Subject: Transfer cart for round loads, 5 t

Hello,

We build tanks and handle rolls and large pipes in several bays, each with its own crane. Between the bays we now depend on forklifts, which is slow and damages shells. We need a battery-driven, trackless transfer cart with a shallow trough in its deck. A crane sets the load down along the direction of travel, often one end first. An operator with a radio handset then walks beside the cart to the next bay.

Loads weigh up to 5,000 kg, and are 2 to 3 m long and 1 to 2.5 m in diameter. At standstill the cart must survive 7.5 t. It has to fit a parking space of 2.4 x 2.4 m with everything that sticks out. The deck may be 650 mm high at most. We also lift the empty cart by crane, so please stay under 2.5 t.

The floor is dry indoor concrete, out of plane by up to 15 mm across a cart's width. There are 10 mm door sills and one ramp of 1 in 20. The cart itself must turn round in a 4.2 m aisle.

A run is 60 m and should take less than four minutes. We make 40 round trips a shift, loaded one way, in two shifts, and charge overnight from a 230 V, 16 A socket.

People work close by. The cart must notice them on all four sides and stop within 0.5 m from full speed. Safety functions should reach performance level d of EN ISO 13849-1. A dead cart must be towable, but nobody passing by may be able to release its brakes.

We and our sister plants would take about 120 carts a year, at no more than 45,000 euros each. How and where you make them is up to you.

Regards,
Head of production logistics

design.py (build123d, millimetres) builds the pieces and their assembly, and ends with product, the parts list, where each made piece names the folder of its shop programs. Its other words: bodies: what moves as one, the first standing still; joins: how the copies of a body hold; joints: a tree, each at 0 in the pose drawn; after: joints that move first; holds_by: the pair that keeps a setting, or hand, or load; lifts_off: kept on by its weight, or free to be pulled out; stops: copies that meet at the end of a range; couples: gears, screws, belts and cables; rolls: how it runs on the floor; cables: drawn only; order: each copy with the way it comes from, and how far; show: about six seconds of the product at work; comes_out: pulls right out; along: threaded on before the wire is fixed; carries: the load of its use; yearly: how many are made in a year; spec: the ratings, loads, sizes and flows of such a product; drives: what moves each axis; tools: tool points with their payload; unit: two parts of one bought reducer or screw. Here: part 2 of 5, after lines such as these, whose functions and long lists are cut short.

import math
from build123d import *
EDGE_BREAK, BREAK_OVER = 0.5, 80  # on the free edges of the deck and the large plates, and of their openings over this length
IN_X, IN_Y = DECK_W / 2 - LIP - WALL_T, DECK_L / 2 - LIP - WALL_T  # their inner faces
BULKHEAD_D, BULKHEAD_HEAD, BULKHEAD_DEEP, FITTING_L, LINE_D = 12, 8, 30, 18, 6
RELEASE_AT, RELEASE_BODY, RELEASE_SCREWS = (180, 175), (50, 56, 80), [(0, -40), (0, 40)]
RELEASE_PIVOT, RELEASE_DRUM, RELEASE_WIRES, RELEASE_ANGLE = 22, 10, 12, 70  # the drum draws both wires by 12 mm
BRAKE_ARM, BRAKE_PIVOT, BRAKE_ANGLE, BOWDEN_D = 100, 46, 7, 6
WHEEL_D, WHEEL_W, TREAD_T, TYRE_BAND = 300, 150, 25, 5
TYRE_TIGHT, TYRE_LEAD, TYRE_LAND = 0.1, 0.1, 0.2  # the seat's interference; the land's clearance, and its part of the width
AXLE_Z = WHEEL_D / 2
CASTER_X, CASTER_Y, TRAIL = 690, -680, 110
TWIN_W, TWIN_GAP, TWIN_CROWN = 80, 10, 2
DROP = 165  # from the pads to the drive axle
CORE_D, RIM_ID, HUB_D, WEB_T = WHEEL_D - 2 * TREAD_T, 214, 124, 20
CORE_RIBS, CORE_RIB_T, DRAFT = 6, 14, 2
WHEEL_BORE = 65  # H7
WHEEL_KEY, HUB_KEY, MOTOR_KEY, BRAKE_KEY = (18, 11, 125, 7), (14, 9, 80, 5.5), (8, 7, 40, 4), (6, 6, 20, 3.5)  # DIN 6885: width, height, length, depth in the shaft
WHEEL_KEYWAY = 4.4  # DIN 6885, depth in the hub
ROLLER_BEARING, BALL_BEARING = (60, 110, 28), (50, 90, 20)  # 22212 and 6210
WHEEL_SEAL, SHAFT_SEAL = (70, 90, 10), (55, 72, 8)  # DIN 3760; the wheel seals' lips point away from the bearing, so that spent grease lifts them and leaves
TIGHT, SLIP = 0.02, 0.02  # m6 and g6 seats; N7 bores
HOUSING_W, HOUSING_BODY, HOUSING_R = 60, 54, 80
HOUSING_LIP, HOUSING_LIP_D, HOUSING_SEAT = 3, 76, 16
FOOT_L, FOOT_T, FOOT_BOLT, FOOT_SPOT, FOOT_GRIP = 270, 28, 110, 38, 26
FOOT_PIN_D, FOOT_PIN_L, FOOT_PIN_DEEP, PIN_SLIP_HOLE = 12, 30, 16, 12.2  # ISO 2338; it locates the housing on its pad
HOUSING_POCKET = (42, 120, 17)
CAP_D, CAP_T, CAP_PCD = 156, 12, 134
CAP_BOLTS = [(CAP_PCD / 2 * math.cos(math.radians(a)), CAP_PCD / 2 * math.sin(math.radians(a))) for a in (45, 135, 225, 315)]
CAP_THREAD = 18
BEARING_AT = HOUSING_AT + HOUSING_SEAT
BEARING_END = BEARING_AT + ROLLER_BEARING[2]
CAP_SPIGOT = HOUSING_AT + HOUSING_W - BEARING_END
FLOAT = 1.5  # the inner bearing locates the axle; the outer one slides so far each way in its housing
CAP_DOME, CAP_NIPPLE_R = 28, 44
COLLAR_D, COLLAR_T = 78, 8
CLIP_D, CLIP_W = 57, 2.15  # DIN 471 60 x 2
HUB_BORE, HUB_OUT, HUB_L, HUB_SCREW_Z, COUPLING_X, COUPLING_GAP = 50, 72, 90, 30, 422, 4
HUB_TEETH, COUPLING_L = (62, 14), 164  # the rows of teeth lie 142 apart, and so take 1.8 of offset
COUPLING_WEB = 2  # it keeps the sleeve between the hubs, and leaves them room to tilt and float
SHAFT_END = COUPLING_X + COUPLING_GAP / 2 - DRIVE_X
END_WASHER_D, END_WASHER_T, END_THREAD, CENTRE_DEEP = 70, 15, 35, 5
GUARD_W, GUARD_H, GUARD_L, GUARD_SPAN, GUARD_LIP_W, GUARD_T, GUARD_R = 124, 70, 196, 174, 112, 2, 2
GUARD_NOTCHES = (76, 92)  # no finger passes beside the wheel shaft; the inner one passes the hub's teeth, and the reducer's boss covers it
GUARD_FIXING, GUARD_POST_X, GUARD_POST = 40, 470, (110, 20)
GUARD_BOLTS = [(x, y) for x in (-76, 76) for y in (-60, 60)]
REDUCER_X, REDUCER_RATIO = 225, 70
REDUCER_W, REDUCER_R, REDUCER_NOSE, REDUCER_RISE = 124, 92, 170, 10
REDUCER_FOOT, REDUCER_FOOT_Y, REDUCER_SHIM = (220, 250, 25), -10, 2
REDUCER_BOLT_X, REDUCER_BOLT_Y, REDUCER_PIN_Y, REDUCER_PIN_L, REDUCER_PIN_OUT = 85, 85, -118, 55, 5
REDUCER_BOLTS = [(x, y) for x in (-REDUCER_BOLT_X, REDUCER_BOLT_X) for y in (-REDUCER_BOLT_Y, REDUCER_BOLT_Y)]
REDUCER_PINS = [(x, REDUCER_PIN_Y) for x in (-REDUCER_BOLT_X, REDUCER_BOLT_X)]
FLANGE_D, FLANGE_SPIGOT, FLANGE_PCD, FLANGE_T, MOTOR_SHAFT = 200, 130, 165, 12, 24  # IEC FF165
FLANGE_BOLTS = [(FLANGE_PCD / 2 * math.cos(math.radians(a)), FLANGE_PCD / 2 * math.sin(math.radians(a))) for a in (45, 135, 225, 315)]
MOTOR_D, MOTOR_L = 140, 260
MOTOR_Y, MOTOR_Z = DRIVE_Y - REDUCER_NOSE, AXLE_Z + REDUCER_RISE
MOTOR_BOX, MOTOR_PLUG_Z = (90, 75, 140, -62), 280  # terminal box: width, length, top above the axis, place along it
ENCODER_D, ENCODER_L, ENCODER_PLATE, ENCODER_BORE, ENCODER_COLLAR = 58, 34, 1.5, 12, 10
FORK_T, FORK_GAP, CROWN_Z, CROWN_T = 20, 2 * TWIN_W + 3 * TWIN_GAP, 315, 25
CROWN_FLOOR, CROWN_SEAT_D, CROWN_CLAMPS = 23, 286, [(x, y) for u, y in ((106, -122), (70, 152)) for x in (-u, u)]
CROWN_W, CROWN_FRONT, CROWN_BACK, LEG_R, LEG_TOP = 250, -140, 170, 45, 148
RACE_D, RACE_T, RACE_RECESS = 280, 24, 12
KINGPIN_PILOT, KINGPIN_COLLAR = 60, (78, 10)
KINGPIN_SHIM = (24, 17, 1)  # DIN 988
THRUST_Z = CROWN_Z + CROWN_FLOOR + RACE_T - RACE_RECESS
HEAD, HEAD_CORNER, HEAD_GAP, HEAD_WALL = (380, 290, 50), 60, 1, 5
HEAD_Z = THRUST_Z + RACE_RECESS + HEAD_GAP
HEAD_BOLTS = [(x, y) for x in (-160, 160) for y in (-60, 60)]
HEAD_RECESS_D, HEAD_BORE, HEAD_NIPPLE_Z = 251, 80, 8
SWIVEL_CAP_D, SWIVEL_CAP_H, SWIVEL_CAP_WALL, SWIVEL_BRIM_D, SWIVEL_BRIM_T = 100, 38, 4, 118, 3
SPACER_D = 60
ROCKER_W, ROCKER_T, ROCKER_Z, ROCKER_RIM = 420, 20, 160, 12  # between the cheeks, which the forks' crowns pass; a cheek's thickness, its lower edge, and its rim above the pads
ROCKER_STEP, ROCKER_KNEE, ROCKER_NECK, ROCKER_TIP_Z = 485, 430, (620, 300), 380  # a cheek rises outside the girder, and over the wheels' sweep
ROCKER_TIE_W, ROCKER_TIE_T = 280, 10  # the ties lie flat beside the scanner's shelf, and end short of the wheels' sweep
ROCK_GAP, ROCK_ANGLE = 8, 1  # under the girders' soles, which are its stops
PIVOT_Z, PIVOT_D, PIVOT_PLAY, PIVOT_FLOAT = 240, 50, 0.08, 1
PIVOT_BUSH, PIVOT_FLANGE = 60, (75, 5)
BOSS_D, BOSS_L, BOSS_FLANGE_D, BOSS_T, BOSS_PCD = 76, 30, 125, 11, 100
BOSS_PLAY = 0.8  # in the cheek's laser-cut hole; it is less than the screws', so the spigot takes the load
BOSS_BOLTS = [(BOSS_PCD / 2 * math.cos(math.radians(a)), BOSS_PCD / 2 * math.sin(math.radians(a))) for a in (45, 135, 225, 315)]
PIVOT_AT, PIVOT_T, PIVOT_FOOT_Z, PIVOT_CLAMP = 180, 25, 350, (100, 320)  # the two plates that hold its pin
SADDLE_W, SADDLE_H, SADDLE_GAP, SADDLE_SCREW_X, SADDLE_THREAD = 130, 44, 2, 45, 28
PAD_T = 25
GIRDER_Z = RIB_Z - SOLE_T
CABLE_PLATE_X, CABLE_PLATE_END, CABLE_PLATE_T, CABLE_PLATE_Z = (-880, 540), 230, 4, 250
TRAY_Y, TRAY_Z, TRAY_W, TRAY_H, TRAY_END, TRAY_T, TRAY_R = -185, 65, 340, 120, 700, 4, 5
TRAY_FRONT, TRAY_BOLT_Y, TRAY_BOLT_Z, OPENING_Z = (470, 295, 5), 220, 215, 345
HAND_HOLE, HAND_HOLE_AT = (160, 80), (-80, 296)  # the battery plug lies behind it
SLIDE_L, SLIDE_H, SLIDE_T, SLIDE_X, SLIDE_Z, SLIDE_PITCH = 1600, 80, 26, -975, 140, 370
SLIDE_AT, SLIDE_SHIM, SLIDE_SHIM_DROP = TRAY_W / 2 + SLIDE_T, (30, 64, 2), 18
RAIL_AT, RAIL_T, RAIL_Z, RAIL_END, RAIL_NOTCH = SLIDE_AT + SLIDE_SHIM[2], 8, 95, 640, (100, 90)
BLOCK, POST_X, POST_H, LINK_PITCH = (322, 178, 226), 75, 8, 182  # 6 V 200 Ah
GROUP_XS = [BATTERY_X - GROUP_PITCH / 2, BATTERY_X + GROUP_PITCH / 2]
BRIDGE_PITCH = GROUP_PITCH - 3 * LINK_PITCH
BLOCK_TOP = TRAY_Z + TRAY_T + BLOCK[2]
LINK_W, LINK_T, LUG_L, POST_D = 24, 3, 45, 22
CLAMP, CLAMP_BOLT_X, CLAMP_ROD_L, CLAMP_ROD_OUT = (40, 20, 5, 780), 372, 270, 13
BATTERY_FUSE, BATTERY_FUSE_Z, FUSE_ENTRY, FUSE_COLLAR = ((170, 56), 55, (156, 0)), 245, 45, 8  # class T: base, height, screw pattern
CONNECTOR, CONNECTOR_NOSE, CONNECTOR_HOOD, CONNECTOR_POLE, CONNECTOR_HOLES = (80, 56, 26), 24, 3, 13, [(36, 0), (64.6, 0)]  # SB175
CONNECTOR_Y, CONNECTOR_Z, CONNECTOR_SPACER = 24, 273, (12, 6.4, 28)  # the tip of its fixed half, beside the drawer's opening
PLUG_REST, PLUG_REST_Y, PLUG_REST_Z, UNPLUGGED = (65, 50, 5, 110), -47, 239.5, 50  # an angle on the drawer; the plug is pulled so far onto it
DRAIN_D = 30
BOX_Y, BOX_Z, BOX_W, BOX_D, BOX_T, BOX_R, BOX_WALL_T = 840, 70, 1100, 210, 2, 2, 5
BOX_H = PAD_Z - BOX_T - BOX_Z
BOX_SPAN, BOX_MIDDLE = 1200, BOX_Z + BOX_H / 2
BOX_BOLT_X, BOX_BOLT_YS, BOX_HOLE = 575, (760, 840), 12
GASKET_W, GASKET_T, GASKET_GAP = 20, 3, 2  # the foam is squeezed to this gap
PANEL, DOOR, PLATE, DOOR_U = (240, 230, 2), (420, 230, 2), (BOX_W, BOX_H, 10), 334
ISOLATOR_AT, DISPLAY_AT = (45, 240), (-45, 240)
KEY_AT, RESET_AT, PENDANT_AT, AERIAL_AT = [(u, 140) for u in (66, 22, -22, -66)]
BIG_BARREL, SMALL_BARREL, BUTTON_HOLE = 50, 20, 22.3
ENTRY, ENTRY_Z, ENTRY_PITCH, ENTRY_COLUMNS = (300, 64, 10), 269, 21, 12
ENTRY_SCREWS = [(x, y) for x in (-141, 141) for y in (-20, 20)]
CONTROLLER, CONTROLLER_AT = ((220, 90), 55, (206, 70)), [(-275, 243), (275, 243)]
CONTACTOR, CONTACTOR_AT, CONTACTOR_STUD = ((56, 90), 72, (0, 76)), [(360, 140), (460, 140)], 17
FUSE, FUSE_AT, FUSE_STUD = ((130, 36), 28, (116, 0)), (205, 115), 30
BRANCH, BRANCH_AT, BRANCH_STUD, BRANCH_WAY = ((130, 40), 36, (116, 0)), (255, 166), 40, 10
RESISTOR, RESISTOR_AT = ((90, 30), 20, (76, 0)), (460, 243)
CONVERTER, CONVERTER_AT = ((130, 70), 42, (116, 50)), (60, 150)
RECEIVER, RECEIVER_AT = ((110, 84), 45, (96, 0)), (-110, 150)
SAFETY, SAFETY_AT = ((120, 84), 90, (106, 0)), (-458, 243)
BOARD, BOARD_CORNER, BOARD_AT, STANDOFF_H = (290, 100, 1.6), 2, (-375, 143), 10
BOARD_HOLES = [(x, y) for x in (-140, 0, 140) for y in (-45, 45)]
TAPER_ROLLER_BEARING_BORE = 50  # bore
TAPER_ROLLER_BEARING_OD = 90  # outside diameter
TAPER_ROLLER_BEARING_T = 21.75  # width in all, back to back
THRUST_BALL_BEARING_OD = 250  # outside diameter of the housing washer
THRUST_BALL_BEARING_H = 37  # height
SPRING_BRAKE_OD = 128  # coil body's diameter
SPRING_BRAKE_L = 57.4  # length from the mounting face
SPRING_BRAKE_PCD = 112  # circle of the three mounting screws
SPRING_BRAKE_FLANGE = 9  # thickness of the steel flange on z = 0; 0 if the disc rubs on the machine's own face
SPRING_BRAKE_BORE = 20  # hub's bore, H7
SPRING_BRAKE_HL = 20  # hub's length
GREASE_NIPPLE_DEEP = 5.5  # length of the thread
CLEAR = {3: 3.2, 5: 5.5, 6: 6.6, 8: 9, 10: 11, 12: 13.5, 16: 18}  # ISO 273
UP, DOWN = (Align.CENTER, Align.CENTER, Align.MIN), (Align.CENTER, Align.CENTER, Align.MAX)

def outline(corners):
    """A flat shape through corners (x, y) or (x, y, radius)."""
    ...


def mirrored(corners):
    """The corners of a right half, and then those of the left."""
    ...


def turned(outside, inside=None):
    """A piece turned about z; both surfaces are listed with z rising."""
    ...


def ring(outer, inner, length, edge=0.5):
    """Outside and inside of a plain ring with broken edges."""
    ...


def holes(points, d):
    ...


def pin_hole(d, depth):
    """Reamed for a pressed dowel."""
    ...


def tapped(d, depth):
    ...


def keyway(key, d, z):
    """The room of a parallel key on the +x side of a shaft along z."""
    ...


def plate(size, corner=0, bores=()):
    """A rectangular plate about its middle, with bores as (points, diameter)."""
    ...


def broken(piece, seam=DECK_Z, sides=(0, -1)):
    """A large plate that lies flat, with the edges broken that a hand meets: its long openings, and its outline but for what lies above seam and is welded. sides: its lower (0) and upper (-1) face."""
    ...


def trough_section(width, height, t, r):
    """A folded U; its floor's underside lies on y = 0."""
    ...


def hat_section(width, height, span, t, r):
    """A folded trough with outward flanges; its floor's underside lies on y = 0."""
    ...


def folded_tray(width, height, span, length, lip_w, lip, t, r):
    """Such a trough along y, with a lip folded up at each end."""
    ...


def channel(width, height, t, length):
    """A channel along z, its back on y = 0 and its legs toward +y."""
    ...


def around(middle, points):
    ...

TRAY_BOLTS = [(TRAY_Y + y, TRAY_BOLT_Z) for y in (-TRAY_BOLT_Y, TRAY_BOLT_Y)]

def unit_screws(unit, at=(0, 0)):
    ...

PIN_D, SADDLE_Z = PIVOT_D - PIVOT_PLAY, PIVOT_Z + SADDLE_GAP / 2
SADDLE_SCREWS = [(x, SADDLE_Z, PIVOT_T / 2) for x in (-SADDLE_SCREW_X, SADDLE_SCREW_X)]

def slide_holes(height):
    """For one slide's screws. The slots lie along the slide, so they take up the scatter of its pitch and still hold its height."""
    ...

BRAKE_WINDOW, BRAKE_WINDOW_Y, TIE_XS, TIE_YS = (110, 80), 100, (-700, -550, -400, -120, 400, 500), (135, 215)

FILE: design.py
def make_cable_plate():
    """A ledge on the far tray rail, above the motors."""
    start = TRAY_Y + RAIL_AT + RAIL_T
    with BuildPart() as ledge:
        with BuildSketch():
            add(outline([(CABLE_PLATE_X[0], start), (CABLE_PLATE_X[1], start), (CABLE_PLATE_X[1], CABLE_PLATE_END, 20), (CABLE_PLATE_X[0], CABLE_PLATE_END, 20)]))
            with Locations(*mirrored([(REDUCER_X, BRAKE_WINDOW_Y)])):
                RectangleRounded(*BRAKE_WINDOW, 20, mode=Mode.SUBTRACT)  # brake and encoder leads drop through
            with Locations(*[(x, y) for x in TIE_XS for y in TIE_YS]):
                SlotOverall(20, 6, mode=Mode.SUBTRACT)  # for cable ties
        extrude(amount=CABLE_PLATE_T, dir=(0, 0, 1))
    return broken(ledge.part)


# ================================================================ wheels
def core_pocket(width, top):
    """One drafted pocket between two ribs of a wheel so wide, from the web up to z = top."""
    slope = math.tan(math.radians(DRAFT))
    less = (width - WEB_T) / 2 * slope  # on the web it is this much smaller than at the face
    with BuildPart() as pocket:
        with BuildSketch(Plane.XY.offset(WEB_T / 2)) as floor:
            Circle(RIM_ID / 2 - less)
            Circle(HUB_D / 2 + less, mode=Mode.SUBTRACT)
            half = math.pi / CORE_RIBS
            tip = (CORE_RIB_T / 2 + less) / math.sin(half)
            Polygon((tip, 0), (tip + RIM_ID, -RIM_ID * math.tan(half)), (tip + RIM_ID, RIM_ID * math.tan(half)), align=None, mode=Mode.INTERSECT)
            fillet(floor.vertices(), 9)
        extrude(amount=top - WEB_T / 2, taper=-DRAFT)
        fillet(pocket.faces().sort_by(Axis.Z)[0].edges(), 6)
    return pocket.part


def pocketed(blank, width, top):
    """A wheel blank about z, with the cast pockets in both faces."""
    pocket = core_pocket(width, top + 1)
    with BuildPart() as core:
        add(blank)
        with Locations(*[Rot(0, 0, 360 * (k + 0.5) / CORE_RIBS) * Rot(flip, 0, 0) for k in range(CORE_RIBS) for flip in (0, 180)]):
            add(pocket, mode=Mode.SUBTRACT)
    return core.part


def core_rim(width):
    """The tyre's seat, and at +z the land that guides it on."""
    seat, land, step = CORE_D + TYRE_TIGHT, CORE_D - TYRE_LEAD, width / 2 - TYRE_LAND * width
    return [(seat, -width / 2, 1), (seat, step - 2), (land, step), (land, width / 2, 1)]


DRIVE_CORE_BORE = [(WHEEL_BORE, -WHEEL_W / 2, -1), (WHEEL_BORE, WHEEL_W / 2, -1)]
CASTER_SEAT, CASTER_SHOULDER = TWIN_W / 2 - BALL_BEARING[2], 82
CASTER_CORE_BORE = [(BALL_BEARING[1] - TIGHT, -TWIN_W / 2, -1), (BALL_BEARING[1] - TIGHT, -CASTER_SEAT), (CASTER_SHOULDER, -CASTER_SEAT), (CASTER_SHOULDER, CASTER_SEAT), (BALL_BEARING[1] - TIGHT, CASTER_SEAT), (BALL_BEARING[1] - TIGHT, TWIN_W / 2, -1)]


def make_drive_core():
    with BuildPart() as core:
        add(pocketed(turned(core_rim(WHEEL_W), DRIVE_CORE_BORE), WHEEL_W, WHEEL_W / 2))
        Box(WHEEL_BORE / 2 + WHEEL_KEYWAY, WHEEL_KEY[0], WHEEL_W, align=(Align.MIN, Align.CENTER, Align.CENTER), mode=Mode.SUBTRACT)
    return core.part


def make_caster_core():
    return pocketed(turned(core_rim(TWIN_W), CASTER_CORE_BORE), TWIN_W, TWIN_W / 2)


BAND_D = CORE_D + 2 * TYRE_BAND


def tyre_band(width):
    """The steel band of a bought press-on tyre. It is drawn half stretched: as sold, its bore is 0.2 under the seat"""
    return turned([(BAND_D, -width / 2), (BAND_D, width / 2)], [(CORE_D, -width / 2, -1), (CORE_D, width / 2, -1)])


def make_tread():
    with BuildPart() as tread:
        Cylinder(WHEEL_D / 2, WHEEL_W)
        fillet(tread.edges().filter_by(GeomType.CIRCLE), 8)
        Hole(BAND_D / 2)
    return tread.part


def make_caster_tread():
    """Crowned, so that it stands on its middle and swivels lightly."""
    half, shoulder = TWIN_W / 2, WHEEL_D / 2 - TWIN_CROWN
    with BuildPart() as tread:
        with BuildSketch(Plane.XZ) as section:
            with BuildLine():
                ThreePointArc((shoulder, -half), (WHEEL_D / 2, 0), (shoulder, half))
                Polyline((shoulder, half), (BAND_D / 2, half), (BAND_D / 2, -half), (shoulder, -half))
            make_face()
            fillet(section.vertices().group_by(Axis.X)[-1], 6)
        revolve(axis=Axis.Z)
    return tread.part


# ================================================================ drive wheel set
SEAT_D, LAND_D, HUB_FACE = ROLLER_BEARING[0] + TIGHT, WHEEL_SEAL[0], WHEEL_W / 2
HUB_SHOULDER, SEAT_END = SHAFT_END + HUB_L, -BEARING_END - 8
DRIVE_SHAFT = [  # z = 0 in the wheel's middle, +z outward
    (HUB_BORE + TIGHT, SHAFT_END, 1), (HUB_BORE + TIGHT, HUB_SHOULDER), (SHAFT_SEAL[0], HUB_SHOULDER, 1), (SHAFT_SEAL[0], SEAT_END), (SEAT_D, SEAT_END, 1), (SEAT_D, -BEARING_AT),
    (LAND_D, -BEARING_AT, 1), (LAND_D, -HUB_FACE - COLLAR_T), (COLLAR_D, -HUB_FACE - COLLAR_T, 0.5), (COLLAR_D, -HUB_FACE, 0.5),
    (WHEEL_BORE + 2 * TIGHT, -HUB_FACE), (WHEEL_BORE + 2 * TIGHT, HUB_FACE - 1, 1), (SEAT_D, HUB_FACE - 1), (SEAT_D, BEARING_END + FLOAT - 1, 1)]
SHAFT_KEYS = [(WHEEL_KEY, WHEEL_BORE, 0), (HUB_KEY, HUB_BORE, SHAFT_END + HUB_L / 2)]


def make_drive_shaft():
    with BuildPart() as shaft:
        add(turned(DRIVE_SHAFT))
        with Locations((0, 0, -BEARING_END - CLIP_W)):
            add(turned([(COLLAR_D, 0), (COLLAR_D, CLIP_W)], [(CLIP_D, 0), (CLIP_D, CLIP_W)]), mode=Mode.SUBTRACT)
        with Locations((0, 0, DRIVE_SHAFT[-1][1])):
            add(tapped(16, END_THREAD), mode=Mode.SUBTRACT)
        with Locations((0, 0, SHAFT_END)):
            Cone(CENTRE_DEEP * math.tan(math.radians(30)), 0, CENTRE_DEEP, align=UP, mode=Mode.SUBTRACT)  # centre hole
        for seat in SHAFT_KEYS:
            add(keyway(*seat), mode=Mode.SUBTRACT)
    return shaft.part


SLEEVE_L = BEARING_AT + FLOAT - HUB_FACE
SEAL_SLEEVE = [(COLLAR_D, 0, 0.5), (COLLAR_D, COLLAR_T, 0.5), (LAND_D, COLLAR_T), (LAND_D, SLEEVE_L, 1)], [(60.1, 0, -1), (60.1, SLEEVE_L, -1)]
END_WASHER = ring(END_WASHER_D, 17, END_WASHER_T, 1)


def make_seal_sleeve():
    return turned(*SEAL_SLEEVE)


def make_end_washer():
    return turned(*END_WASHER)


HOUSING_BORE = [(HOUSING_LIP_D, 0), (HOUSING_LIP_D, HOUSING_LIP), (WHEEL_SEAL[1], HOUSING_LIP), (WHEEL_SEAL[1], HOUSING_SEAT, 1), (ROLLER_BEARING[1], HOUSING_SEAT), (ROLLER_BEARING[1], HOUSING_W, -1)]


def housing_casting(stock):
    """The pedestal as cast, parted in the middle of its width; the foot is at +x, the cap's face at +z."""
    base, sole, half = DROP + stock, DROP - FOOT_T, HOUSING_BODY / 2
    with BuildPart() as casting:
        with BuildSketch(Plane.XY.offset(half)):
            add(outline([(0, -HOUSING_R), (sole, -HOUSING_R, 8), (sole, -FOOT_L / 2, 4), (base + 3, -FOOT_L / 2), (base + 3, FOOT_L / 2), (sole, FOOT_L / 2, 4), (sole, HOUSING_R, 8), (0, HOUSING_R)]))
            Circle(HOUSING_R)
        extrude(amount=half, taper=DRAFT)
        mirror(about=Plane.XY.offset(half))
        with Locations((0, 0, HOUSING_BODY)):
            high = HOUSING_W + stock - HOUSING_BODY
            Cone(CAP_D / 2, CAP_D / 2 - high * math.tan(math.radians(DRAFT)), high, align=UP)
        with BuildPart(mode=Mode.PRIVATE) as pocket:
            with BuildSketch():
                RectangleRounded(*HOUSING_POCKET[:2], 10)
            extrude(amount=HOUSING_POCKET[2], taper=DRAFT)
            fillet(pocket.faces().sort_by(Axis.Z)[-1].edges(), 5)
        middle = (HOUSING_R + sole) / 2
        with Locations((middle, 0, 0), Location((middle, 0, HOUSING_BODY), (180, 0, 0))):
            add(pocket.part, mode=Mode.SUBTRACT)
    return casting.part


def make_bearing_housing():
    with BuildPart() as housing:
        add(housing_casting(0))
        split(bisect_by=Plane.YZ.offset(DROP), keep=Keep.BOTTOM)
        add(turned(HOUSING_BORE), mode=Mode.SUBTRACT)
        with Locations(*[Location((DROP - FOOT_GRIP, y, HOUSING_BODY / 2), (0, 90, 0)) for y in (-FOOT_BOLT, FOOT_BOLT)]):
            Cylinder(CLEAR[16] / 2, FOOT_GRIP, align=UP, mode=Mode.SUBTRACT)
            Cylinder(FOOT_SPOT / 2, FOOT_T, align=DOWN, mode=Mode.SUBTRACT)
        with Locations(Location((DROP, 0, HOUSING_BODY / 2), (0, 90, 0))):
            add(pin_hole(FOOT_PIN_D, FOOT_PIN_DEEP), mode=Mode.SUBTRACT)
        with Locations(*[(x, y, HOUSING_W) for x, y in CAP_BOLTS]):
            add(tapped(8, CAP_THREAD), mode=Mode.SUBTRACT)
    return housing.part


# Both caps: z = 0 on the housing, the spigot toward -z. The open cap's bears on the outer ring; the blind cap's stays clear of it.
CAP_BORE, SPIGOT_D, CAP_WALL, BLIND_SPIGOT = 100, ROLLER_BEARING[1] - 0.06, 8, CAP_SPIGOT - 2 * FLOAT
OPEN_CAP = ([(SPIGOT_D, -CAP_SPIGOT, 1), (SPIGOT_D, 0), (CAP_D, 0, 0.5), (CAP_D, CAP_T, 1)],
            [(CAP_BORE, -CAP_SPIGOT, -0.5), (CAP_BORE, 1), (SHAFT_SEAL[1], 1, 1), (SHAFT_SEAL[1], CAP_T - 2), (SHAFT_SEAL[0] + 3, CAP_T - 2), (SHAFT_SEAL[0] + 3, CAP_T)])
BLIND_CAP = ([(SPIGOT_D, -BLIND_SPIGOT, 1), (SPIGOT_D, 0), (CAP_D, 0, 0.5), (CAP_D, CAP_T, 1), (ROLLER_BEARING[1], CAP_T), (ROLLER_BEARING[1], CAP_DOME, 2)],
             [(CAP_BORE, -BLIND_SPIGOT, -0.5), (CAP_BORE, -2), (END_WASHER_D + 10, -2), (END_WASHER_D + 10, CAP_DOME - CAP_WALL), (8, CAP_DOME - CAP_WALL), (8, CAP_DOME)])
OPEN_CAP_NIPPLE = (-CAP_NIPPLE_R, 0)


def make_open_cap():
    with BuildPart() as cap:
        add(turned(*OPEN_CAP))
        holes(CAP_BOLTS, CLEAR[8])
        holes([OPEN_CAP_NIPPLE], 8)  # M8 x 1 for the grease line
    return cap.part


def make_blind_cap():
    with BuildPart() as cap:
        add(turned(*BLIND_CAP))  # M8 x 1 in the middle for the grease nipple
        holes(CAP_BOLTS, CLEAR[8])
    return cap.part


GUARD = GUARD_W, GUARD_H, GUARD_SPAN, GUARD_L, GUARD_LIP_W, GUARD_H - 1, GUARD_T, GUARD_R
GUARD_HOLES = [(x, GUARD_POST_X - COUPLING_X) for x in (-GUARD_FIXING, GUARD_FIXING)]


def make_guard_half():
    """Two shut a coupling in; the upper one is screwed to its post. +y is outward along the axle."""
    with BuildPart() as guard:
        add(folded_tray(*GUARD))
        for d, way in zip(GUARD_NOTCHES, (1, -1)):
            with BuildSketch(Plane.XZ):
                with Locations((0, GUARD_H)):
                    Circle(d / 2)
            extrude(amount=GUARD_L, dir=(0, way, 0), mode=Mode.SUBTRACT)
        holes(GUARD_BOLTS + GUARD_HOLES, CLEAR[8])
    return guard.part


SHIM_W = REDUCER_FOOT[0] - 2 * REDUCER_BOLT_X


def make_reducer_shim():
    """It slides out to +x once the screws are slack, and is cut thinner or thicker to bring the coupling into line; its mean is drawn."""
    with BuildPart() as shim:
        with BuildSketch():
            RectangleRounded(SHIM_W, REDUCER_FOOT[1], 5)
            for y, width in ((REDUCER_BOLT_Y, CLEAR[16]), (-REDUCER_BOLT_Y, CLEAR[16]), (REDUCER_PIN_Y, CLEAR[12])):
                with Locations((-SHIM_W / 2, y - REDUCER_FOOT_Y)):
                    SlotCenterToCenter(SHIM_W, width, mode=Mode.SUBTRACT)
        extrude(amount=REDUCER_SHIM)
    return shim.part


# ================================================================ caster
# The thrust bearing's ball circle is wider than the trail, so the wheel load falls inside it. The taper bearing centres the fork and holds it up.
TAPER_AT = THRUST_BALL_BEARING_H + HEAD_WALL  # from the race plate's floor to the back of the taper bearing's cup
KINGPIN_TOP = TAPER_AT + TAPER_ROLLER_BEARING_T - KINGPIN_SHIM[2]
KINGPIN_FOOT = CROWN_Z + 1 - THRUST_Z  # short of the crown's underside, so that the lower bolt clamps crown and race plate under the collar
KINGPIN = [  # z = 0 under the collar; the upper bolt draws its end washer down on a pack of shims, which sets the play to 0.05
    (KINGPIN_PILOT - SLIP, KINGPIN_FOOT, 1), (KINGPIN_PILOT - SLIP, 0), (KINGPIN_COLLAR[0], 0, 0.5), (*KINGPIN_COLLAR, 1), (KINGPIN_PILOT, KINGPIN_COLLAR[1]), (KINGPIN_PILOT, TAPER_AT - 4, 1),
    (TAPER_ROLLER_BEARING_BORE + TIGHT, TAPER_AT - 4), (TAPER_ROLLER_BEARING_BORE + TIGHT, KINGPIN_TOP, 1)]
RACE_FLOOR = RACE_T - RACE_RECESS
RACE_STEPS = [(KINGPIN_PILOT + SLIP, 0, -2), (KINGPIN_PILOT + SLIP, RACE_FLOOR, 1), (THRUST_BALL_BEARING_OD - 2 * TIGHT, RACE_FLOOR), (THRUST_BALL_BEARING_OD - 2 * TIGHT, RACE_T, -1)]
FORK_OUT = FORK_GAP / 2 + FORK_T
AXLE_END = FORK_OUT - 1.5  # short of the legs' faces: they are welded 0.5 wide, and the end bolts draw them onto spacers and inner rings
CASTER_AXLE = [(BALL_BEARING[0] - SLIP, -AXLE_END, 1.5), (BALL_BEARING[0] - SLIP, AXLE_END, 1.5)]
SIDE_SPACER = ring(SPACER_D, BALL_BEARING[0] + 0.2, TWIN_GAP)
MIDDLE_SPACER = ring(SPACER_D, BALL_BEARING[0] + 0.2, 2 * CASTER_SEAT)
SWIVEL_CAP = ([(SWIVEL_BRIM_D, -SWIVEL_BRIM_T, 0.5), (SWIVEL_BRIM_D, 0, 0.5), (SWIVEL_CAP_D, 0), (SWIVEL_CAP_D, SWIVEL_CAP_H, 2)],
              [(SWIVEL_CAP_D - 2 * SWIVEL_CAP_WALL, -SWIVEL_BRIM_T, -0.5), (SWIVEL_CAP_D - 2 * SWIVEL_CAP_WALL, SWIVEL_CAP_H - SWIVEL_CAP_WALL), (0, SWIVEL_CAP_H - SWIVEL_CAP_WALL), (0, SWIVEL_CAP_H)])
HEAD_RECESS, HEAD_SEAT = THRUST_Z + THRUST_BALL_BEARING_H - HEAD_Z, THRUST_Z + TAPER_AT - HEAD_Z
HEAD_BRIM, HEAD_NIPPLE_DEEP = HEAD[2] - SWIVEL_BRIM_T, 8
HEAD_STEPS = [(HEAD_RECESS_D, 0, -1), (HEAD_RECESS_D, HEAD_RECESS), (HEAD_BORE, HEAD_RECESS), (HEAD_BORE, HEAD_SEAT), (TAPER_ROLLER_BEARING_OD - TIGHT, HEAD_SEAT),
              (TAPER_ROLLER_BEARING_OD - TIGHT, HEAD_BRIM, 1), (SWIVEL_BRIM_D + 0.3, HEAD_BRIM), (SWIVEL_BRIM_D + 0.3, HEAD[2])]


def crown_section():
    with BuildSketch() as section:
        add(outline(mirrored([(CROWN_W / 2, CROWN_FRONT, 15), (CROWN_W / 2, CROWN_BACK, 15)])))
        Circle((KINGPIN_PILOT + SLIP) / 2, mode=Mode.SUBTRACT)
        with Locations(*CROWN_CLAMPS):
            Circle(CLEAR[6] / 2, mode=Mode.SUBTRACT)  # they hold the fork on the mill
    return section.sketch


def make_fork_crown():
    """The race plate's seat is faced and the kingpin's hole bored once the legs are welded on."""
    with BuildPart() as crown:
        extrude(crown_section(), CROWN_T, dir=(0, 0, 1))
        with Locations((0, 0, CROWN_FLOOR)):
            Cylinder(CROWN_SEAT_D / 2, CROWN_T, align=UP, mode=Mode.SUBTRACT)
    return crown.part


def make_race_plate():
    """The kingpin centres it and clamps it on the crown, and neither is welded, so their seats stay true. The thrust bearing's lower washer is pressed into it."""
    return turned([(RACE_D, 0), (RACE_D, RACE_T)], RACE_STEPS)


def make_fork_leg():
    """Its origin is the wheel's axis; x points along the trail."""
    top = CROWN_Z - AXLE_Z
    corners = (LEG_R - LEG_TOP, top), (LEG_R, top)
    touch = []
    for (x, y), way in zip(corners, (1, -1)):
        angle = math.atan2(y, x) + way * math.acos(LEG_R / math.hypot(x, y))
        touch.append((LEG_R * math.cos(angle), LEG_R * math.sin(angle)))
    with BuildPart() as leg:
        with BuildSketch():
            with BuildLine():
                Polyline(touch[1], corners[1], corners[0], touch[0])
                ThreePointArc(touch[0], (0, -LEG_R), touch[1])
            make_face()
        extrude(amount=FORK_T)
        Hole((BALL_BEARING[0] + SLIP) / 2)
    return leg.part


def tapped_pin(steps):
    """Both ends take an end washer and its bolt."""
    with BuildPart() as pin:
        add(turned(steps))
        with Locations((0, 0, steps[-1][1]), Location((0, 0, steps[0][1]), (180, 0, 0))):
            add(tapped(16, END_THREAD), mode=Mode.SUBTRACT)
    return pin.part


def make_kingpin():
    return tapped_pin(KINGPIN)


def make_caster_axle():
    return tapped_pin(CASTER_AXLE)


def make_side_spacer():
    return turned(*SIDE_SPACER)


def make_middle_spacer():
    return turned(*MIDDLE_SPACER)


def make_swivel_cap():
    """It shuts the taper bearing in, and is the head's pilot in the pad."""
    outside, inside = SWIVEL_CAP
    return turned(outside, inside)

def make_swivel_head():
    with BuildPart() as head:
        add(plate(HEAD, HEAD_CORNER, [(HEAD_BOLTS, CLEAR[16])]))
        add(turned(HEAD_STEPS), mode=Mode.SUBTRACT)
        with Locations(Location((0, HEAD[1] / 2, HEAD_NIPPLE_Z), (-90, 0, 0))):
            Cylinder(4, HEAD_NIPPLE_DEEP, align=DOWN, mode=Mode.SUBTRACT)  # M8 x 1 for the grease line
            Cylinder(3.5, HEAD[1] / 2, align=DOWN, mode=Mode.SUBTRACT)
    return head.part


# ================================================================ rocker
CASTER_PAD_Z = HEAD_Z + HEAD[2] + PAD_T
BOSS_AT = ROCKER_W / 2 + ROCKER_T
PIN_END = BOSS_AT + BOSS_T + PIVOT_FLANGE[1] + PIVOT_FLOAT
CHEEK_THREADS = around((0, PIVOT_Z), BOSS_BOLTS)
ROCKER_BOSS = [(BOSS_D, BOSS_T - BOSS_L, 1), (BOSS_D, 0), (BOSS_FLANGE_D, 0, 0.5), (BOSS_FLANGE_D, BOSS_T, 1)], [(PIVOT_BUSH, BOSS_T - BOSS_L, -0.5), (PIVOT_BUSH, BOSS_T, -1)]
ROCKER_PIN = [(PIN_D, -PIN_END, 1.5), (PIN_D, PIN_END, 1.5)]
CAP_HOLES = [(x, -SADDLE_GAP / 2 - SADDLE_H, z) for x, _, z in SADDLE_SCREWS]


def make_rocker_cheek():
    """Two, with both caster pads between them, make the rocker. With 5 t aboard and both casters trailing toward it, one carries 26 kN and 9 kN m."""
    top, rim, end = GIRDER_Z - ROCK_GAP, CASTER_PAD_Z + ROCKER_RIM, CASTER_X + HEAD[0] / 2
    with BuildPart() as cheek:
        extrude(outline(mirrored([(ROCKER_KNEE, ROCKER_Z, 60), (*ROCKER_NECK, 200), (end, ROCKER_TIP_Z, 10), (end, rim, 5), (ROCKER_STEP, rim, 10), (ROCKER_STEP, top, 20)])), ROCKER_T, dir=(0, 0, 1))
        holes([(0, PIVOT_Z)], BOSS_D + BOSS_PLAY)
        holes(CHEEK_THREADS, 10)
    return broken(cheek.part)


def make_caster_pad():
    return plate((HEAD[0], ROCKER_W, PAD_T), bores=[(HEAD_BOLTS, 16), ([(0, 0)], SWIVEL_CAP_D + 1)])


def make_rocker_tie():
    """Two are the rocker's web: they carry the casters' push along the cart to the pivot, and keep the cheeks from bowing."""
    return broken(plate((ROCKER_W, ROCKER_TIE_W, ROCKER_TIE_T)))


def make_rocker_boss():
    """It gives the bush a turned seat that no weld spoils; the rocker is too long for the mill. z = 0 on the cheek's outer face."""
    with BuildPart() as boss:
        add(turned(*ROCKER_BOSS))
        holes(BOSS_BOLTS, CLEAR[10])
    return boss.part


def make_rocker_bush():
    """z = 0 on the boss; the pin's end washer bears on its flange."""
    flange, t = PIVOT_FLANGE
    return turned([(PIVOT_BUSH + 2 * TIGHT, -BOSS_L, 1), (PIVOT_BUSH + 2 * TIGHT, 0), (flange, 0), (flange, t)], [(PIVOT_D, -BOSS_L, -1), (PIVOT_D, t, -1)])


def make_rocker_pin():
    return tapped_pin(ROCKER_PIN)


def cap_section(seat):
    with BuildSketch() as section:
        add(outline(mirrored([(SADDLE_W / 2, CAP_HOLES[0][1], 5), (SADDLE_W / 2, -SADDLE_GAP / 2)])))
        Circle(seat / 2, mode=Mode.SUBTRACT)
    return section.sketch


def make_pivot_cap():
    """It stays clear of the pivot plate, so that its two screws clamp the pin in the saddle."""
    with BuildPart() as cap:
        extrude(cap_section(PIN_D), PIVOT_T, dir=(0, 0, 1))
        holes([Location(point, (90, 0, 0)) for point in CAP_HOLES], CLEAR[12])
    return cap.part


# ================================================================ battery drawer and control box
CLAMP_BOLTS = [(x + s * CLAMP_BOLT_X, 0) for x in GROUP_XS for s in (-1, 1)]
DRAINS = [(x, 0) for x in GROUP_XS]
POST_Z, POST_Y = BLOCK_TOP + POST_H, TRAY_Y - POST_X
FUSE_THREADS = [(POST_Y, BATTERY_FUSE_Z + z) for z, _ in unit_screws(BATTERY_FUSE)]


def make_battery_tray():
    """x is the cart's; z = 0 is its underside."""
    with BuildPart() as tray:
        with BuildSketch(Plane.YZ.offset(-IN_X)):
            add(trough_section(TRAY_W, TRAY_H, TRAY_T, TRAY_R))
        extrude(amount=IN_X + TRAY_END, dir=(1, 0, 0))
        holes(CLAMP_BOLTS, CLEAR[10])
        holes(DRAINS, DRAIN_D)
        with BuildSketch(Plane.XZ):
            add(slide_holes(SLIDE_Z - TRAY_Z))
        extrude(amount=TRAY_W / 2, both=True, mode=Mode.SUBTRACT)
        rims, rear = tray.edges().filter_by(Axis.X).group_by(Axis.Z)[-1], tray.faces().sort_by(Axis.X)[-1].edges()
        drains = [edge for edge in tray.faces().sort_by(Axis.Z)[0].edges().filter_by(GeomType.CIRCLE) if math.isclose(edge.radius, DRAIN_D / 2)]
        chamfer(rims + rear + drains, EDGE_BREAK)  # its front end is welded
    return tray.part


def make_tray_front():
    """x is the cart's y. The hand hole is the drawer's handle, and the way to the battery plug."""
    with BuildPart() as front:
        with Locations((TRAY_Y, TRAY_Z + TRAY_FRONT[1] / 2)):
            add(plate(TRAY_FRONT, 10))
        with Locations(HAND_HOLE_AT):
            add(plate((*HAND_HOLE, TRAY_FRONT[2]), 20), mode=Mode.SUBTRACT)
        holes(TRAY_BOLTS, CLEAR[8])
        holes(FUSE_THREADS, 5)
    return broken(front.part)


PLUG_END, PLUG_STOP_HEAD = CONNECTOR_NOSE - CONNECTOR[0], 8.5  # the plug's back, from the socket's tip; the head of the screw that stops it
PLUG_STOP = Location((PLUG_REST[2], CONNECTOR_Z - PLUG_REST_Z, CONNECTOR_Y + PLUG_END - UNPLUGGED - PLUG_STOP_HEAD / 2 - PLUG_REST_Y), (0, 90, 0))


def make_plug_rest():
    """With the tray's front it makes a trough, in which the pulled plug rides out with the drawer and its own leads."""
    width, height, t, length = PLUG_REST
    with BuildPart() as rest:
        with BuildSketch():
            Polygon((0, 0), (width, 0), (width, t), (t, t), (t, height), (0, height), align=None)
        extrude(amount=length / 2, both=True)
        holes([PLUG_STOP], 5)
    return rest.part


def make_slide_shim():
    """Each rail screw has a pack of 4 mm. As many leaves go between rail and slide as fill the gap there, and the rest under the screw's head, so that it always reaches equally deep; the mean is drawn."""
    with BuildPart() as shim:
        with Locations((0, -SLIDE_SHIM_DROP)):
            add(plate(SLIDE_SHIM, 5))
        Hole(CLEAR[8] / 2)
    return shim.part


def make_clamp_bar():
    with BuildPart() as bar:
        add(channel(*CLAMP))
        holes([Location((0, 0, z), (90, 0, 0)) for z in (-CLAMP_BOLT_X, CLAMP_BOLT_X)], CLEAR[10])
    return bar.part


def link(pitch):
    """From the post at its origin to the next, along x."""
    with BuildPart() as bar:
        with BuildSketch():
            with Locations((pitch / 2, 0)):
                SlotCenterToCenter(pitch, LINK_W)
        extrude(amount=LINK_T)
        holes([(0, 0), (pitch, 0)], CLEAR[8])
    return bar.part


def make_battery_link():
    return link(LINK_PITCH)


def make_bridge_link():
    return link(BRIDGE_PITCH)


BOX_BOLTS = [(y - BOX_Y, u) for y in BOX_BOLT_YS for u in (-BOX_BOLT_X, BOX_BOLT_X)]


def make_box_tub():
    """x is the cart's y. The box is closed all round, and sheds its 160 W through its walls at 25 K."""
    with BuildPart() as tub:
        with BuildSketch(Plane.YZ):
            add(hat_section(BOX_W, BOX_H, BOX_SPAN, BOX_T, BOX_R))
        extrude(amount=BOX_D / 2, both=True)
        holes(BOX_BOLTS, BOX_HOLE)
        chamfer([edge for axis in (Axis.X, Axis.Y) for end in (0, -1) for edge in tub.faces().sort_by(axis)[end].edges()], EDGE_BREAK)  # both ends, and the flanges' tips
    return tub.part


def rim_screws(size, columns):
    """Two rows along the middle of a cover's gasket."""
    length, width = size[0] - GASKET_W, size[1] - GASKET_W
    return [(length * (k / (columns - 1) - 0.5), s * width / 2) for k in range(columns) for s in (-1, 1)]


PANEL_SCREWS, DOOR_SCREWS, PLATE_SCREWS = rim_screws(PANEL, 2), rim_screws(DOOR, 3), rim_screws(PLATE, 4)
DOOR_US = (-DOOR_U, DOOR_U)
FRONT_THREADS = [*around((0, BOX_MIDDLE), PANEL_SCREWS), *[point for u in DOOR_US for point in around((u, BOX_MIDDLE), DOOR_SCREWS)]]
BACK_THREADS = around((0, BOX_MIDDLE), PLATE_SCREWS)


def box_wall(covers, screws):
    """An end wall of the tub, with an opening for each cover (u, size) and tapped holes round it."""
    with BuildPart() as wall:
        with BuildSketch():
            add(outline(mirrored([(BOX_W / 2, BOX_Z, BOX_R + BOX_T), (BOX_W / 2, BOX_Z + BOX_H)])))
            for u, size in covers:
                with Locations((u, BOX_MIDDLE)):
                    RectangleRounded(size[0] - 2 * GASKET_W, size[1] - 2 * GASKET_W, 6, mode=Mode.SUBTRACT)
        extrude(amount=BOX_WALL_T)
        holes(screws, 5)
    return broken(wall.part)


def make_box_front():
    return box_wall([(0, PANEL), *[(u, DOOR) for u in DOOR_US]], FRONT_THREADS)


def make_box_back():
    return box_wall([(0, PLATE)], BACK_THREADS)


def make_box_lid():
    return broken(plate((BOX_D + 2 * BOX_WALL_T, BOX_SPAN, BOX_T), 5, [(BOX_BOLTS, BOX_HOLE)]))


def make_box_door():
    """No lead goes to it. The main and branch fuses lie behind one door, the board with its fuse behind the other."""
    return broken(plate(DOOR, 6, [(DOOR_SCREWS, CLEAR[5])]), sides=[-1])


def gasket(size, screws):
    with BuildPart() as frame:
        add(plate((*size[:2], GASKET_T), 8, [(screws, CLEAR[5])]))
        add(plate((size[0] - 2 * GASKET_W, size[1] - 2 * GASKET_W, GASKET_T), 6), mode=Mode.SUBTRACT)
    return frame.part


def make_control_panel():
    with BuildPart() as panel:
        with Locations((0, BOX_MIDDLE)):
            add(plate(PANEL, 6, [(PANEL_SCREWS, CLEAR[5])]))
        holes([ISOLATOR_AT, DISPLAY_AT], BIG_BARREL + 0.5)
        holes([KEY_AT, RESET_AT], BUTTON_HOLE)
        holes([PENDANT_AT, AERIAL_AT], SMALL_BARREL + 0.5)
        with Locations(*around((0, BUTTON_HOLE / 2), [KEY_AT, RESET_AT])):
            Box(3.2, 3.6, PANEL[2], align=UP, mode=Mode.SUBTRACT)  # IEC 60947-5-1 notch against turning
    return panel.part


UNITS = [*[(CONTROLLER, at) for at in CONTROLLER_AT], *[(CONTACTOR, at) for at in CONTACTOR_AT], (FUSE, FUSE_AT), (BRANCH, BRANCH_AT), (RESISTOR, RESISTOR_AT), (CONVERTER, CONVERTER_AT), (RECEIVER, RECEIVER_AT), (SAFETY, SAFETY_AT)]
UNIT_SCREWS = [screw for unit in UNITS for screw in unit_screws(*unit)]
STANDOFFS = around(BOARD_AT, BOARD_HOLES)
PLATE_THREADS = {5: [*UNIT_SCREWS, *around((0, ENTRY_Z), ENTRY_SCREWS)], 3: STANDOFFS}
ENTRY_WINDOW = (ENTRY_COLUMNS * ENTRY_PITCH, 2 * ENTRY_PITCH)


def make_mounting_plate():
    """It is the box's back wall, so the controllers' heat goes straight out. Lugs and plugs pass its window."""
    with BuildPart() as back:
        with Locations((0, BOX_MIDDLE)):
            add(plate(PLATE, 8, [(PLATE_SCREWS, CLEAR[5])]))
        with Locations((0, ENTRY_Z)):
            add(plate((ENTRY_WINDOW[0] - 4, ENTRY_WINDOW[1] - 4, PLATE[2]), 5), mode=Mode.SUBTRACT)
        for d, points in PLATE_THREADS.items():
            holes(points, d)
    return broken(back.part)


def make_relay_board():
    return plate(BOARD, BOARD_CORNER, [(BOARD_HOLES, CLEAR[3])])


# ================================================================ bought drive parts
def make_roller_bearing_outer():
    bore, outside, width = ROLLER_BEARING
    with BuildPart() as outer:
        add(turned([(outside, 0, 1.5), (outside, width, 1.5)]))
        with Locations((0, 0, width / 2)):
            Sphere(outside / 2 - 5, mode=Mode.SUBTRACT)
    return outer.part


def make_roller_bearing_inner():
    bore, outside, width = ROLLER_BEARING
    with BuildPart() as inner:
        with Locations(*[Pos(0, 0, width / 2) * Rot(0, 0, 22.5 * k + shift) * Rot(0, lean, 0) * Pos(outside / 2 - 11.2, 0, 0) for k in range(16) for lean, shift in ((8, 0), (-8, 11.25))]):
            Cylinder(5.9, 9)
        add(turned([(bore + 13, 0), (bore + 18, width / 2), (bore + 13, width)], [(bore, 0, -1.5), (bore, width, -1.5)]))
    return inner.part


BALL_D, BALL_PCD, BALL_LAND = 12.7, 70, 62


def make_ball_bearing_outer():
    bore, outside, width = BALL_BEARING
    with BuildPart() as outer:
        add(turned([(outside, 0, 1), (outside, width, 1)], [(80, 0), (80, 0.8), (BALL_LAND + 0.06, 0.8), (BALL_LAND + 0.06, 2.3), (78, 2.3), (78, width - 2.3), (BALL_LAND + 0.06, width - 2.3), (BALL_LAND + 0.06, width - 0.8), (80, width - 0.8), (80, width)]))  # with both seals
        with Locations((0, 0, width / 2)):
            with PolarLocations(BALL_PCD / 2, 10, start_angle=18):
                Sphere(BALL_D / 2)
    return outer.part


def make_ball_bearing_inner():
    bore, outside, width = BALL_BEARING
    with BuildPart() as inner:
        add(turned([(BALL_LAND, 0), (BALL_LAND, width)], [(bore, 0, -1), (bore, width, -1)]))
        with Locations((0, 0, width / 2)):
            Torus(BALL_PCD / 2, BALL_D / 2 + 0.04, mode=Mode.SUBTRACT)
    return inner.part


def shaft_seal(d, outside, w):
    """The air side lies on z = 0."""
    r, h = d / 2, (outside - d) / 2
    case = [(0.93, 0), (1, 0.1), (1, 0.9), (0.93, 1), (0.76, 1), (0.72, 0.95), (0.72, 0.28)]
    lip = [(0.3, 0.28), (0.25, 0.42), (0.3, 0.56), (0.4, 0.66), (0.36, 0.88), (0.3, 0.95), (0.23, 0.95), (0, 0.72), (0.205, 0.28), (0.22, 0)]
    with BuildPart() as seal:
        with BuildSketch(Plane.XZ):
            Polygon(*[(r + a * h, b * w) for a, b in case], *[(r + a * w, b * w) for a, b in lip], align=None)
        revolve(axis=Axis.Z)
    return seal.part


def parallel_key(width, height, length, deep):
    with BuildPart() as key:
        with BuildSketch():
            SlotOverall(length, width)
        extrude(amount=height)
        chamfer(key.faces().sort_by(Axis.Z)[0].edges() + key.faces().sort_by(Axis.Z)[-1].edges(), 0.4)
    return key.part


def coupling_teeth(play):
    with BuildSketch() as teeth:
        Circle(40 + play)
        with PolarLocations(0, 28):
            Polygon((39, -3 - play), (44 + play, -1.2 - play), (44 + play, 1.2 + play), (39, 3 + play), align=None)
    return teeth.sketch


def make_coupling_hub():
    """z = 0 is the shaft's end; the hub reaches back along +z."""
    with BuildPart() as hub:
        add(turned(*ring(HUB_OUT, HUB_BORE, HUB_L, 1)))
        with BuildSketch(Plane.XY.offset(HUB_TEETH[0])):
            add(coupling_teeth(0))
            Circle(HUB_BORE / 2 + 5, mode=Mode.SUBTRACT)
        extrude(amount=HUB_TEETH[1])
        Box(HUB_BORE / 2 + 3.8, HUB_KEY[0], HUB_L, align=(Align.MIN, Align.CENTER, Align.MIN), mode=Mode.SUBTRACT)
        with Locations(Location((0, 0, HUB_SCREW_Z), (0, -90, 0))):
            Cylinder(4, HUB_OUT, align=UP, mode=Mode.SUBTRACT)  # M8 for the set screw
    return hub.part


def make_coupling_sleeve():
    half = COUPLING_L / 2
    with BuildPart() as sleeve:
        add(turned([(106, -half, 2), (106, half, 2)], [(90, -half), (80, 4 - half), (64, 4 - half), (64, half - 4), (80, half - 4), (90, half)]))  # with a lead-in on the teeth
        with BuildSketch(Plane.XY.offset(COUPLING_WEB / 2), Plane.XY.offset(-COUPLING_WEB / 2 - half)):
            add(coupling_teeth(0.05))
        extrude(amount=half, mode=Mode.SUBTRACT)
    return sleeve.part


REDUCER_BOSS, REDUCER_WALL, JOURNAL, INPUT_D = 85, 8, 55, 45


def make_reducer_case():
    """Its origin is on the output axis, which runs along x; the foot is up and the motor flange at -y."""
    sole, back = DROP - REDUCER_SHIM - REDUCER_FOOT[2], -REDUCER_NOSE + 40
    nose = Plane(origin=(0, -REDUCER_NOSE, REDUCER_RISE), x_dir=(-1, 0, 0), z_dir=(0, 1, 0))
    with BuildPart() as case:
        with BuildSketch(Plane.YZ):
            add(outline([(back, -70, 15), (0, -REDUCER_R, 60), (REDUCER_R, -REDUCER_R, 70), (REDUCER_R, sole), (back, sole)]))
        extrude(amount=REDUCER_W / 2, both=True)
        with Locations((0, REDUCER_FOOT_Y, sole)):
            add(plate(REDUCER_FOOT, 12))
        Cylinder(55, 2 * REDUCER_BOSS, rotation=(0, 90, 0))
        with Locations(nose):
            Cylinder(FLANGE_D / 2, 18, align=UP)
            Cylinder(REDUCER_W / 2 - 2, 45, align=UP)
        with BuildSketch(Plane.YZ):
            add(outline([(back + 25, -64, 10), (0, REDUCER_WALL - REDUCER_R, 55), (REDUCER_R - REDUCER_WALL, REDUCER_WALL - REDUCER_R, 65), (REDUCER_R - REDUCER_WALL, sole - 5, 10), (back + 25, sole - 5, 10)]))
        extrude(amount=REDUCER_W / 2 - REDUCER_WALL, both=True, mode=Mode.SUBTRACT)
        Cylinder(JOURNAL / 2 + 0.025, 2 * REDUCER_BOSS, rotation=(0, 90, 0), mode=Mode.SUBTRACT)
        with Locations(nose):
            Cylinder(FLANGE_SPIGOT / 2 + 0.02, 5, align=UP, mode=Mode.SUBTRACT)
            Cylinder(INPUT_D / 2 + 0.025, 70, align=UP, mode=Mode.SUBTRACT)
            with Locations(*FLANGE_BOLTS):
                Cylinder(5, 18, align=UP, mode=Mode.SUBTRACT)
        holes(REDUCER_BOLTS, CLEAR[16])
        holes(REDUCER_PINS, PIN_SLIP_HOLE)
    return case.part


def make_reducer_output():
    """Along z, outward; its wheel is drawn without teeth, and the stages before it are left out"""
    room, end = REDUCER_W / 2 - REDUCER_WALL - 0.05, COUPLING_X - COUPLING_GAP / 2 - REDUCER_X
    with BuildPart() as shaft:
        add(turned([(JOURNAL, -REDUCER_BOSS + 10), (JOURNAL, -room), (66, -room), (66, -48), (156, -48), (156, -21), (66, -21), (66, room), (JOURNAL, room), (JOURNAL, end - HUB_L, 1), (HUB_BORE + TIGHT, end - HUB_L), (HUB_BORE + TIGHT, end, 1)]))
        add(keyway(HUB_KEY, HUB_BORE, end - HUB_L / 2), mode=Mode.SUBTRACT)
    return shaft.part


def make_reducer_input():
    """Along z from the motor flange; its pinion is drawn without teeth"""
    with BuildPart() as shaft:
        add(turned([(INPUT_D + 8, 0.2), (INPUT_D + 8, 4.95), (INPUT_D, 4.95), (INPUT_D, 65.05), (INPUT_D + 8, 65.05), (INPUT_D + 8, 72), (28, 72), (28, 92), (40, 92), (36, 122)]))
        Cylinder(MOTOR_SHAFT / 2 + 0.01, 56, align=UP, mode=Mode.SUBTRACT)
        Box(MOTOR_KEY[0], MOTOR_SHAFT / 2 + 3.3, 56, align=(Align.CENTER, Align.MAX, Align.MIN), mode=Mode.SUBTRACT)
    return shaft.part


def make_reducer_cap():
    return turned([(JOURNAL + 0.05, 0, 0.5), (JOURNAL + 0.05, 8, 0.5)])


BRAKE_SCREWS = [(SPRING_BRAKE_PCD / 2 * math.cos(math.radians(a)), SPRING_BRAKE_PCD / 2 * math.sin(math.radians(a))) for a in (90, 210, 330)]
SHIELD, ROTOR_D, ROTOR_JOURNAL = 24, 80, 30


def make_motor_stator():
    """The flange's face is z = 0, the shaft points to +z, the terminal box is at +y."""
    width, length, top, along = MOTOR_BOX
    with BuildPart() as stator:
        add(turned([(MOTOR_D, -MOTOR_L, 2), (MOTOR_D, -FLANGE_T), (FLANGE_D, -FLANGE_T, 1), (FLANGE_D, 0, 1), (FLANGE_SPIGOT, 0), (FLANGE_SPIGOT, 3.5, 0.5)],
                   [(ROTOR_JOURNAL + 0.05, -MOTOR_L), (ROTOR_JOURNAL + 0.05, SHIELD - MOTOR_L), (120, SHIELD - MOTOR_L), (120, 2 * SHIELD - MOTOR_L), (ROTOR_D + 1.6, 2 * SHIELD - MOTOR_L), (ROTOR_D + 1.6, -2 * SHIELD), (120, -2 * SHIELD), (120, -SHIELD),
                    (ROTOR_JOURNAL + 0.05, -SHIELD), (ROTOR_JOURNAL + 0.05, 0), (70, 0), (70, 3.5)]))
        with Locations(*[Rot(0, 0, 90 * k + a) * Pos(MOTOR_D / 2 + 3, 0, -MOTOR_L / 2 - 5) for k in range(4) for a in (-24, -12, 0, 12, 24)]):
            Box(10, 4, MOTOR_L - 60)  # cooling fins
        with Locations((0, MOTOR_D / 2 - 16, along)):
            Box(width, top - MOTOR_D / 2 + 16, length, align=(Align.CENTER, Align.MIN, Align.CENTER))
        with Locations((0, MOTOR_PLUG_Z - MOTOR_Z, along - length / 2)):
            Cylinder(18, 6, align=DOWN)  # keyed plug of the three phase leads
        with Locations(*[(x, y, -FLANGE_T) for x, y in FLANGE_BOLTS]):
            Cylinder(CLEAR[10] / 2, FLANGE_T, align=UP, mode=Mode.SUBTRACT)
        with Locations(*[(x, -y, -MOTOR_L) for x, y in BRAKE_SCREWS]):
            Cylinder(3, 16, align=UP, mode=Mode.SUBTRACT)
    return stator.part


BRAKE_KEY_Z = -MOTOR_L - SPRING_BRAKE_FLANGE - SPRING_BRAKE_HL / 2
ENCODER_Z = -MOTOR_L - SPRING_BRAKE_L
MOTOR_KEY_Z = 27


def make_motor_rotor():
    tail, inner, seat = ENCODER_Z + 4, SHIELD + 0.05, SPRING_BRAKE_BORE + TIGHT
    with BuildPart() as rotor:
        add(turned([(ENCODER_BORE, ENCODER_Z - ENCODER_L - ENCODER_COLLAR, 0.5), (ENCODER_BORE, tail), (seat, tail, 1), (seat, -MOTOR_L - SPRING_BRAKE_FLANGE), (ROTOR_JOURNAL, -MOTOR_L - SPRING_BRAKE_FLANGE), (ROTOR_JOURNAL, inner - MOTOR_L),
                    (40, inner - MOTOR_L), (40, 2 * SHIELD - MOTOR_L), (ROTOR_D, 2 * SHIELD - MOTOR_L), (ROTOR_D, -2 * SHIELD), (40, -2 * SHIELD), (40, -inner), (ROTOR_JOURNAL, -inner), (ROTOR_JOURNAL, 0), (MOTOR_SHAFT, 0), (MOTOR_SHAFT, 50, 1)]))
        for seat in ((MOTOR_KEY, MOTOR_SHAFT, MOTOR_KEY_Z), (BRAKE_KEY, SPRING_BRAKE_BORE, BRAKE_KEY_Z)):
            add(keyway(*seat), rotation=(0, 0, -90), mode=Mode.SUBTRACT)
    return rotor.part


BAIL_PIN = (8, 3)  # across, deep in the coil


def make_brake_lever():
    """The hand release: a bail over half of the coil, on two pins, and its plain arm for the wire."""
    r = SPRING_BRAKE_OD / 2 + 2
    with BuildPart() as lever:
        with BuildSketch(Plane.XY.offset(BRAKE_PIVOT)):
            Circle(r + 4)
            with Locations((r, 0)):
                Rectangle(BRAKE_ARM + 10 - r, 14, align=(Align.MIN, Align.CENTER))
            Circle(r, mode=Mode.SUBTRACT)
            with Locations((-BAIL_PIN[0], 0)):
                Rectangle(2 * r, 3 * r, align=(Align.MAX, Align.CENTER), mode=Mode.SUBTRACT)
        extrude(amount=6, both=True)
        with Locations(*[Location((0, s * (r + 1), BRAKE_PIVOT), (s * 90, 0, 0)) for s in (1, -1)]):
            Cylinder(BAIL_PIN[0] / 2 - 0.05, BAIL_PIN[1] + 2.9, align=UP)
    return lever.part


def make_brake_body():
    """With the bail's two bores, and an ear that anchors the release cable's sheath."""
    r = SPRING_BRAKE_OD / 2
    with BuildPart() as body:
        add(make_spring_brake_body())
        with Locations((r - 4, 0, 1)):
            Box(BRAKE_ARM + 16 - r, 24, SPRING_BRAKE_FLANGE - 1, align=(Align.MIN, Align.CENTER, Align.MIN))
        holes([(BRAKE_ARM, 0)], BOWDEN_D + 0.2)
        with Locations(*[Location((0, s * r, BRAKE_PIVOT), (s * 90, 0, 0)) for s in (1, -1)]):
            Cylinder(BAIL_PIN[0] / 2, BAIL_PIN[1], align=UP, mode=Mode.SUBTRACT)
    return body.part


EAR, DRUM_L, CHEEK_T = 6, 44, 5


def make_release_housing():
    """z = 0 on the pocket's floor. The latch and the switch lie in the body behind it; both wires pass through to the handle's drum."""
    with BuildPart() as housing:
        with Locations((0, 0, -RELEASE_BODY[2])):
            add(plate(RELEASE_BODY, 4))
        add(plate((64, 100, EAR), 10, [(RELEASE_SCREWS, CLEAR[6])]))
        with Locations(*[(0, s * (DRUM_L + CHEEK_T + 0.2) / 2, 0) for s in (1, -1)]):
            Box(30, CHEEK_T, RELEASE_PIVOT + 12, align=UP)
        holes([Location((0, 0, RELEASE_PIVOT), (90, 0, 0))], 8.1)
        holes([(-RELEASE_DRUM, s * RELEASE_WIRES) for s in (1, -1)], BOWDEN_D + 0.2)
    return housing.part


def make_release_handle():
    """Its origin is on the pivot, which runs along y; at rest the grip lies along the skirt toward -x."""
    with BuildPart() as handle:
        Cylinder(RELEASE_DRUM, DRUM_L, rotation=(90, 0, 0))
        Cylinder(4, DRUM_L + 2 * CHEEK_T, rotation=(90, 0, 0))
        with Locations(Rot(0, -80, 0)):
            add(turned([(12, 0), (12, 80), (22, 80, 2), (22, 190, 4)]))
    return handle.part


def make_pull_dowel():
    """ISO 8735"""
    with BuildPart() as pin:
        add(dowel(FOOT_PIN_D, REDUCER_PIN_L))
        Cylinder(3, 12, align=UP, mode=Mode.SUBTRACT)  # M6 for the puller
    return pin.part


def make_line_fitting():
    with BuildPart() as fitting:
        add(hexagon(12, FITTING_L))
        add(shank(8, GREASE_NIPPLE_DEEP))
        Hole(2)
    return fitting.part


def make_grease_bulkhead():
    """z = 0 on the skirt; the nipple screws into its head, and the line is gripped in its tail."""
    with BuildPart() as bulkhead:
        add(hexagon(17, BULKHEAD_HEAD))
        add(shank(BULKHEAD_D, BULKHEAD_DEEP))
        Cylinder(4, BULKHEAD_HEAD, align=UP, mode=Mode.SUBTRACT)
        Hole(2)
    return bulkhead.part


# The three rails of a slide: z = 0 on the tray rail, the front end at x = 0. Balls and cages are left out
FIXED_BACK, MIDDLE_BACK, DRAWER_THREAD, SLIDE_STOP = 9, 12.5, 11, (8, 2)
FIXED_RAIL = [(SLIDE_H / 2, 0), (SLIDE_H / 2, 20.5), (30, 20.5), (30, 17.5), (34, 17.5), (34, FIXED_BACK)]
MIDDLE_RAIL = [(33.9, FIXED_BACK + 0.1), (33.9, 17.4), (20, 17.4), (20, 15.1), (24, 15.1), (24, MIDDLE_BACK)]
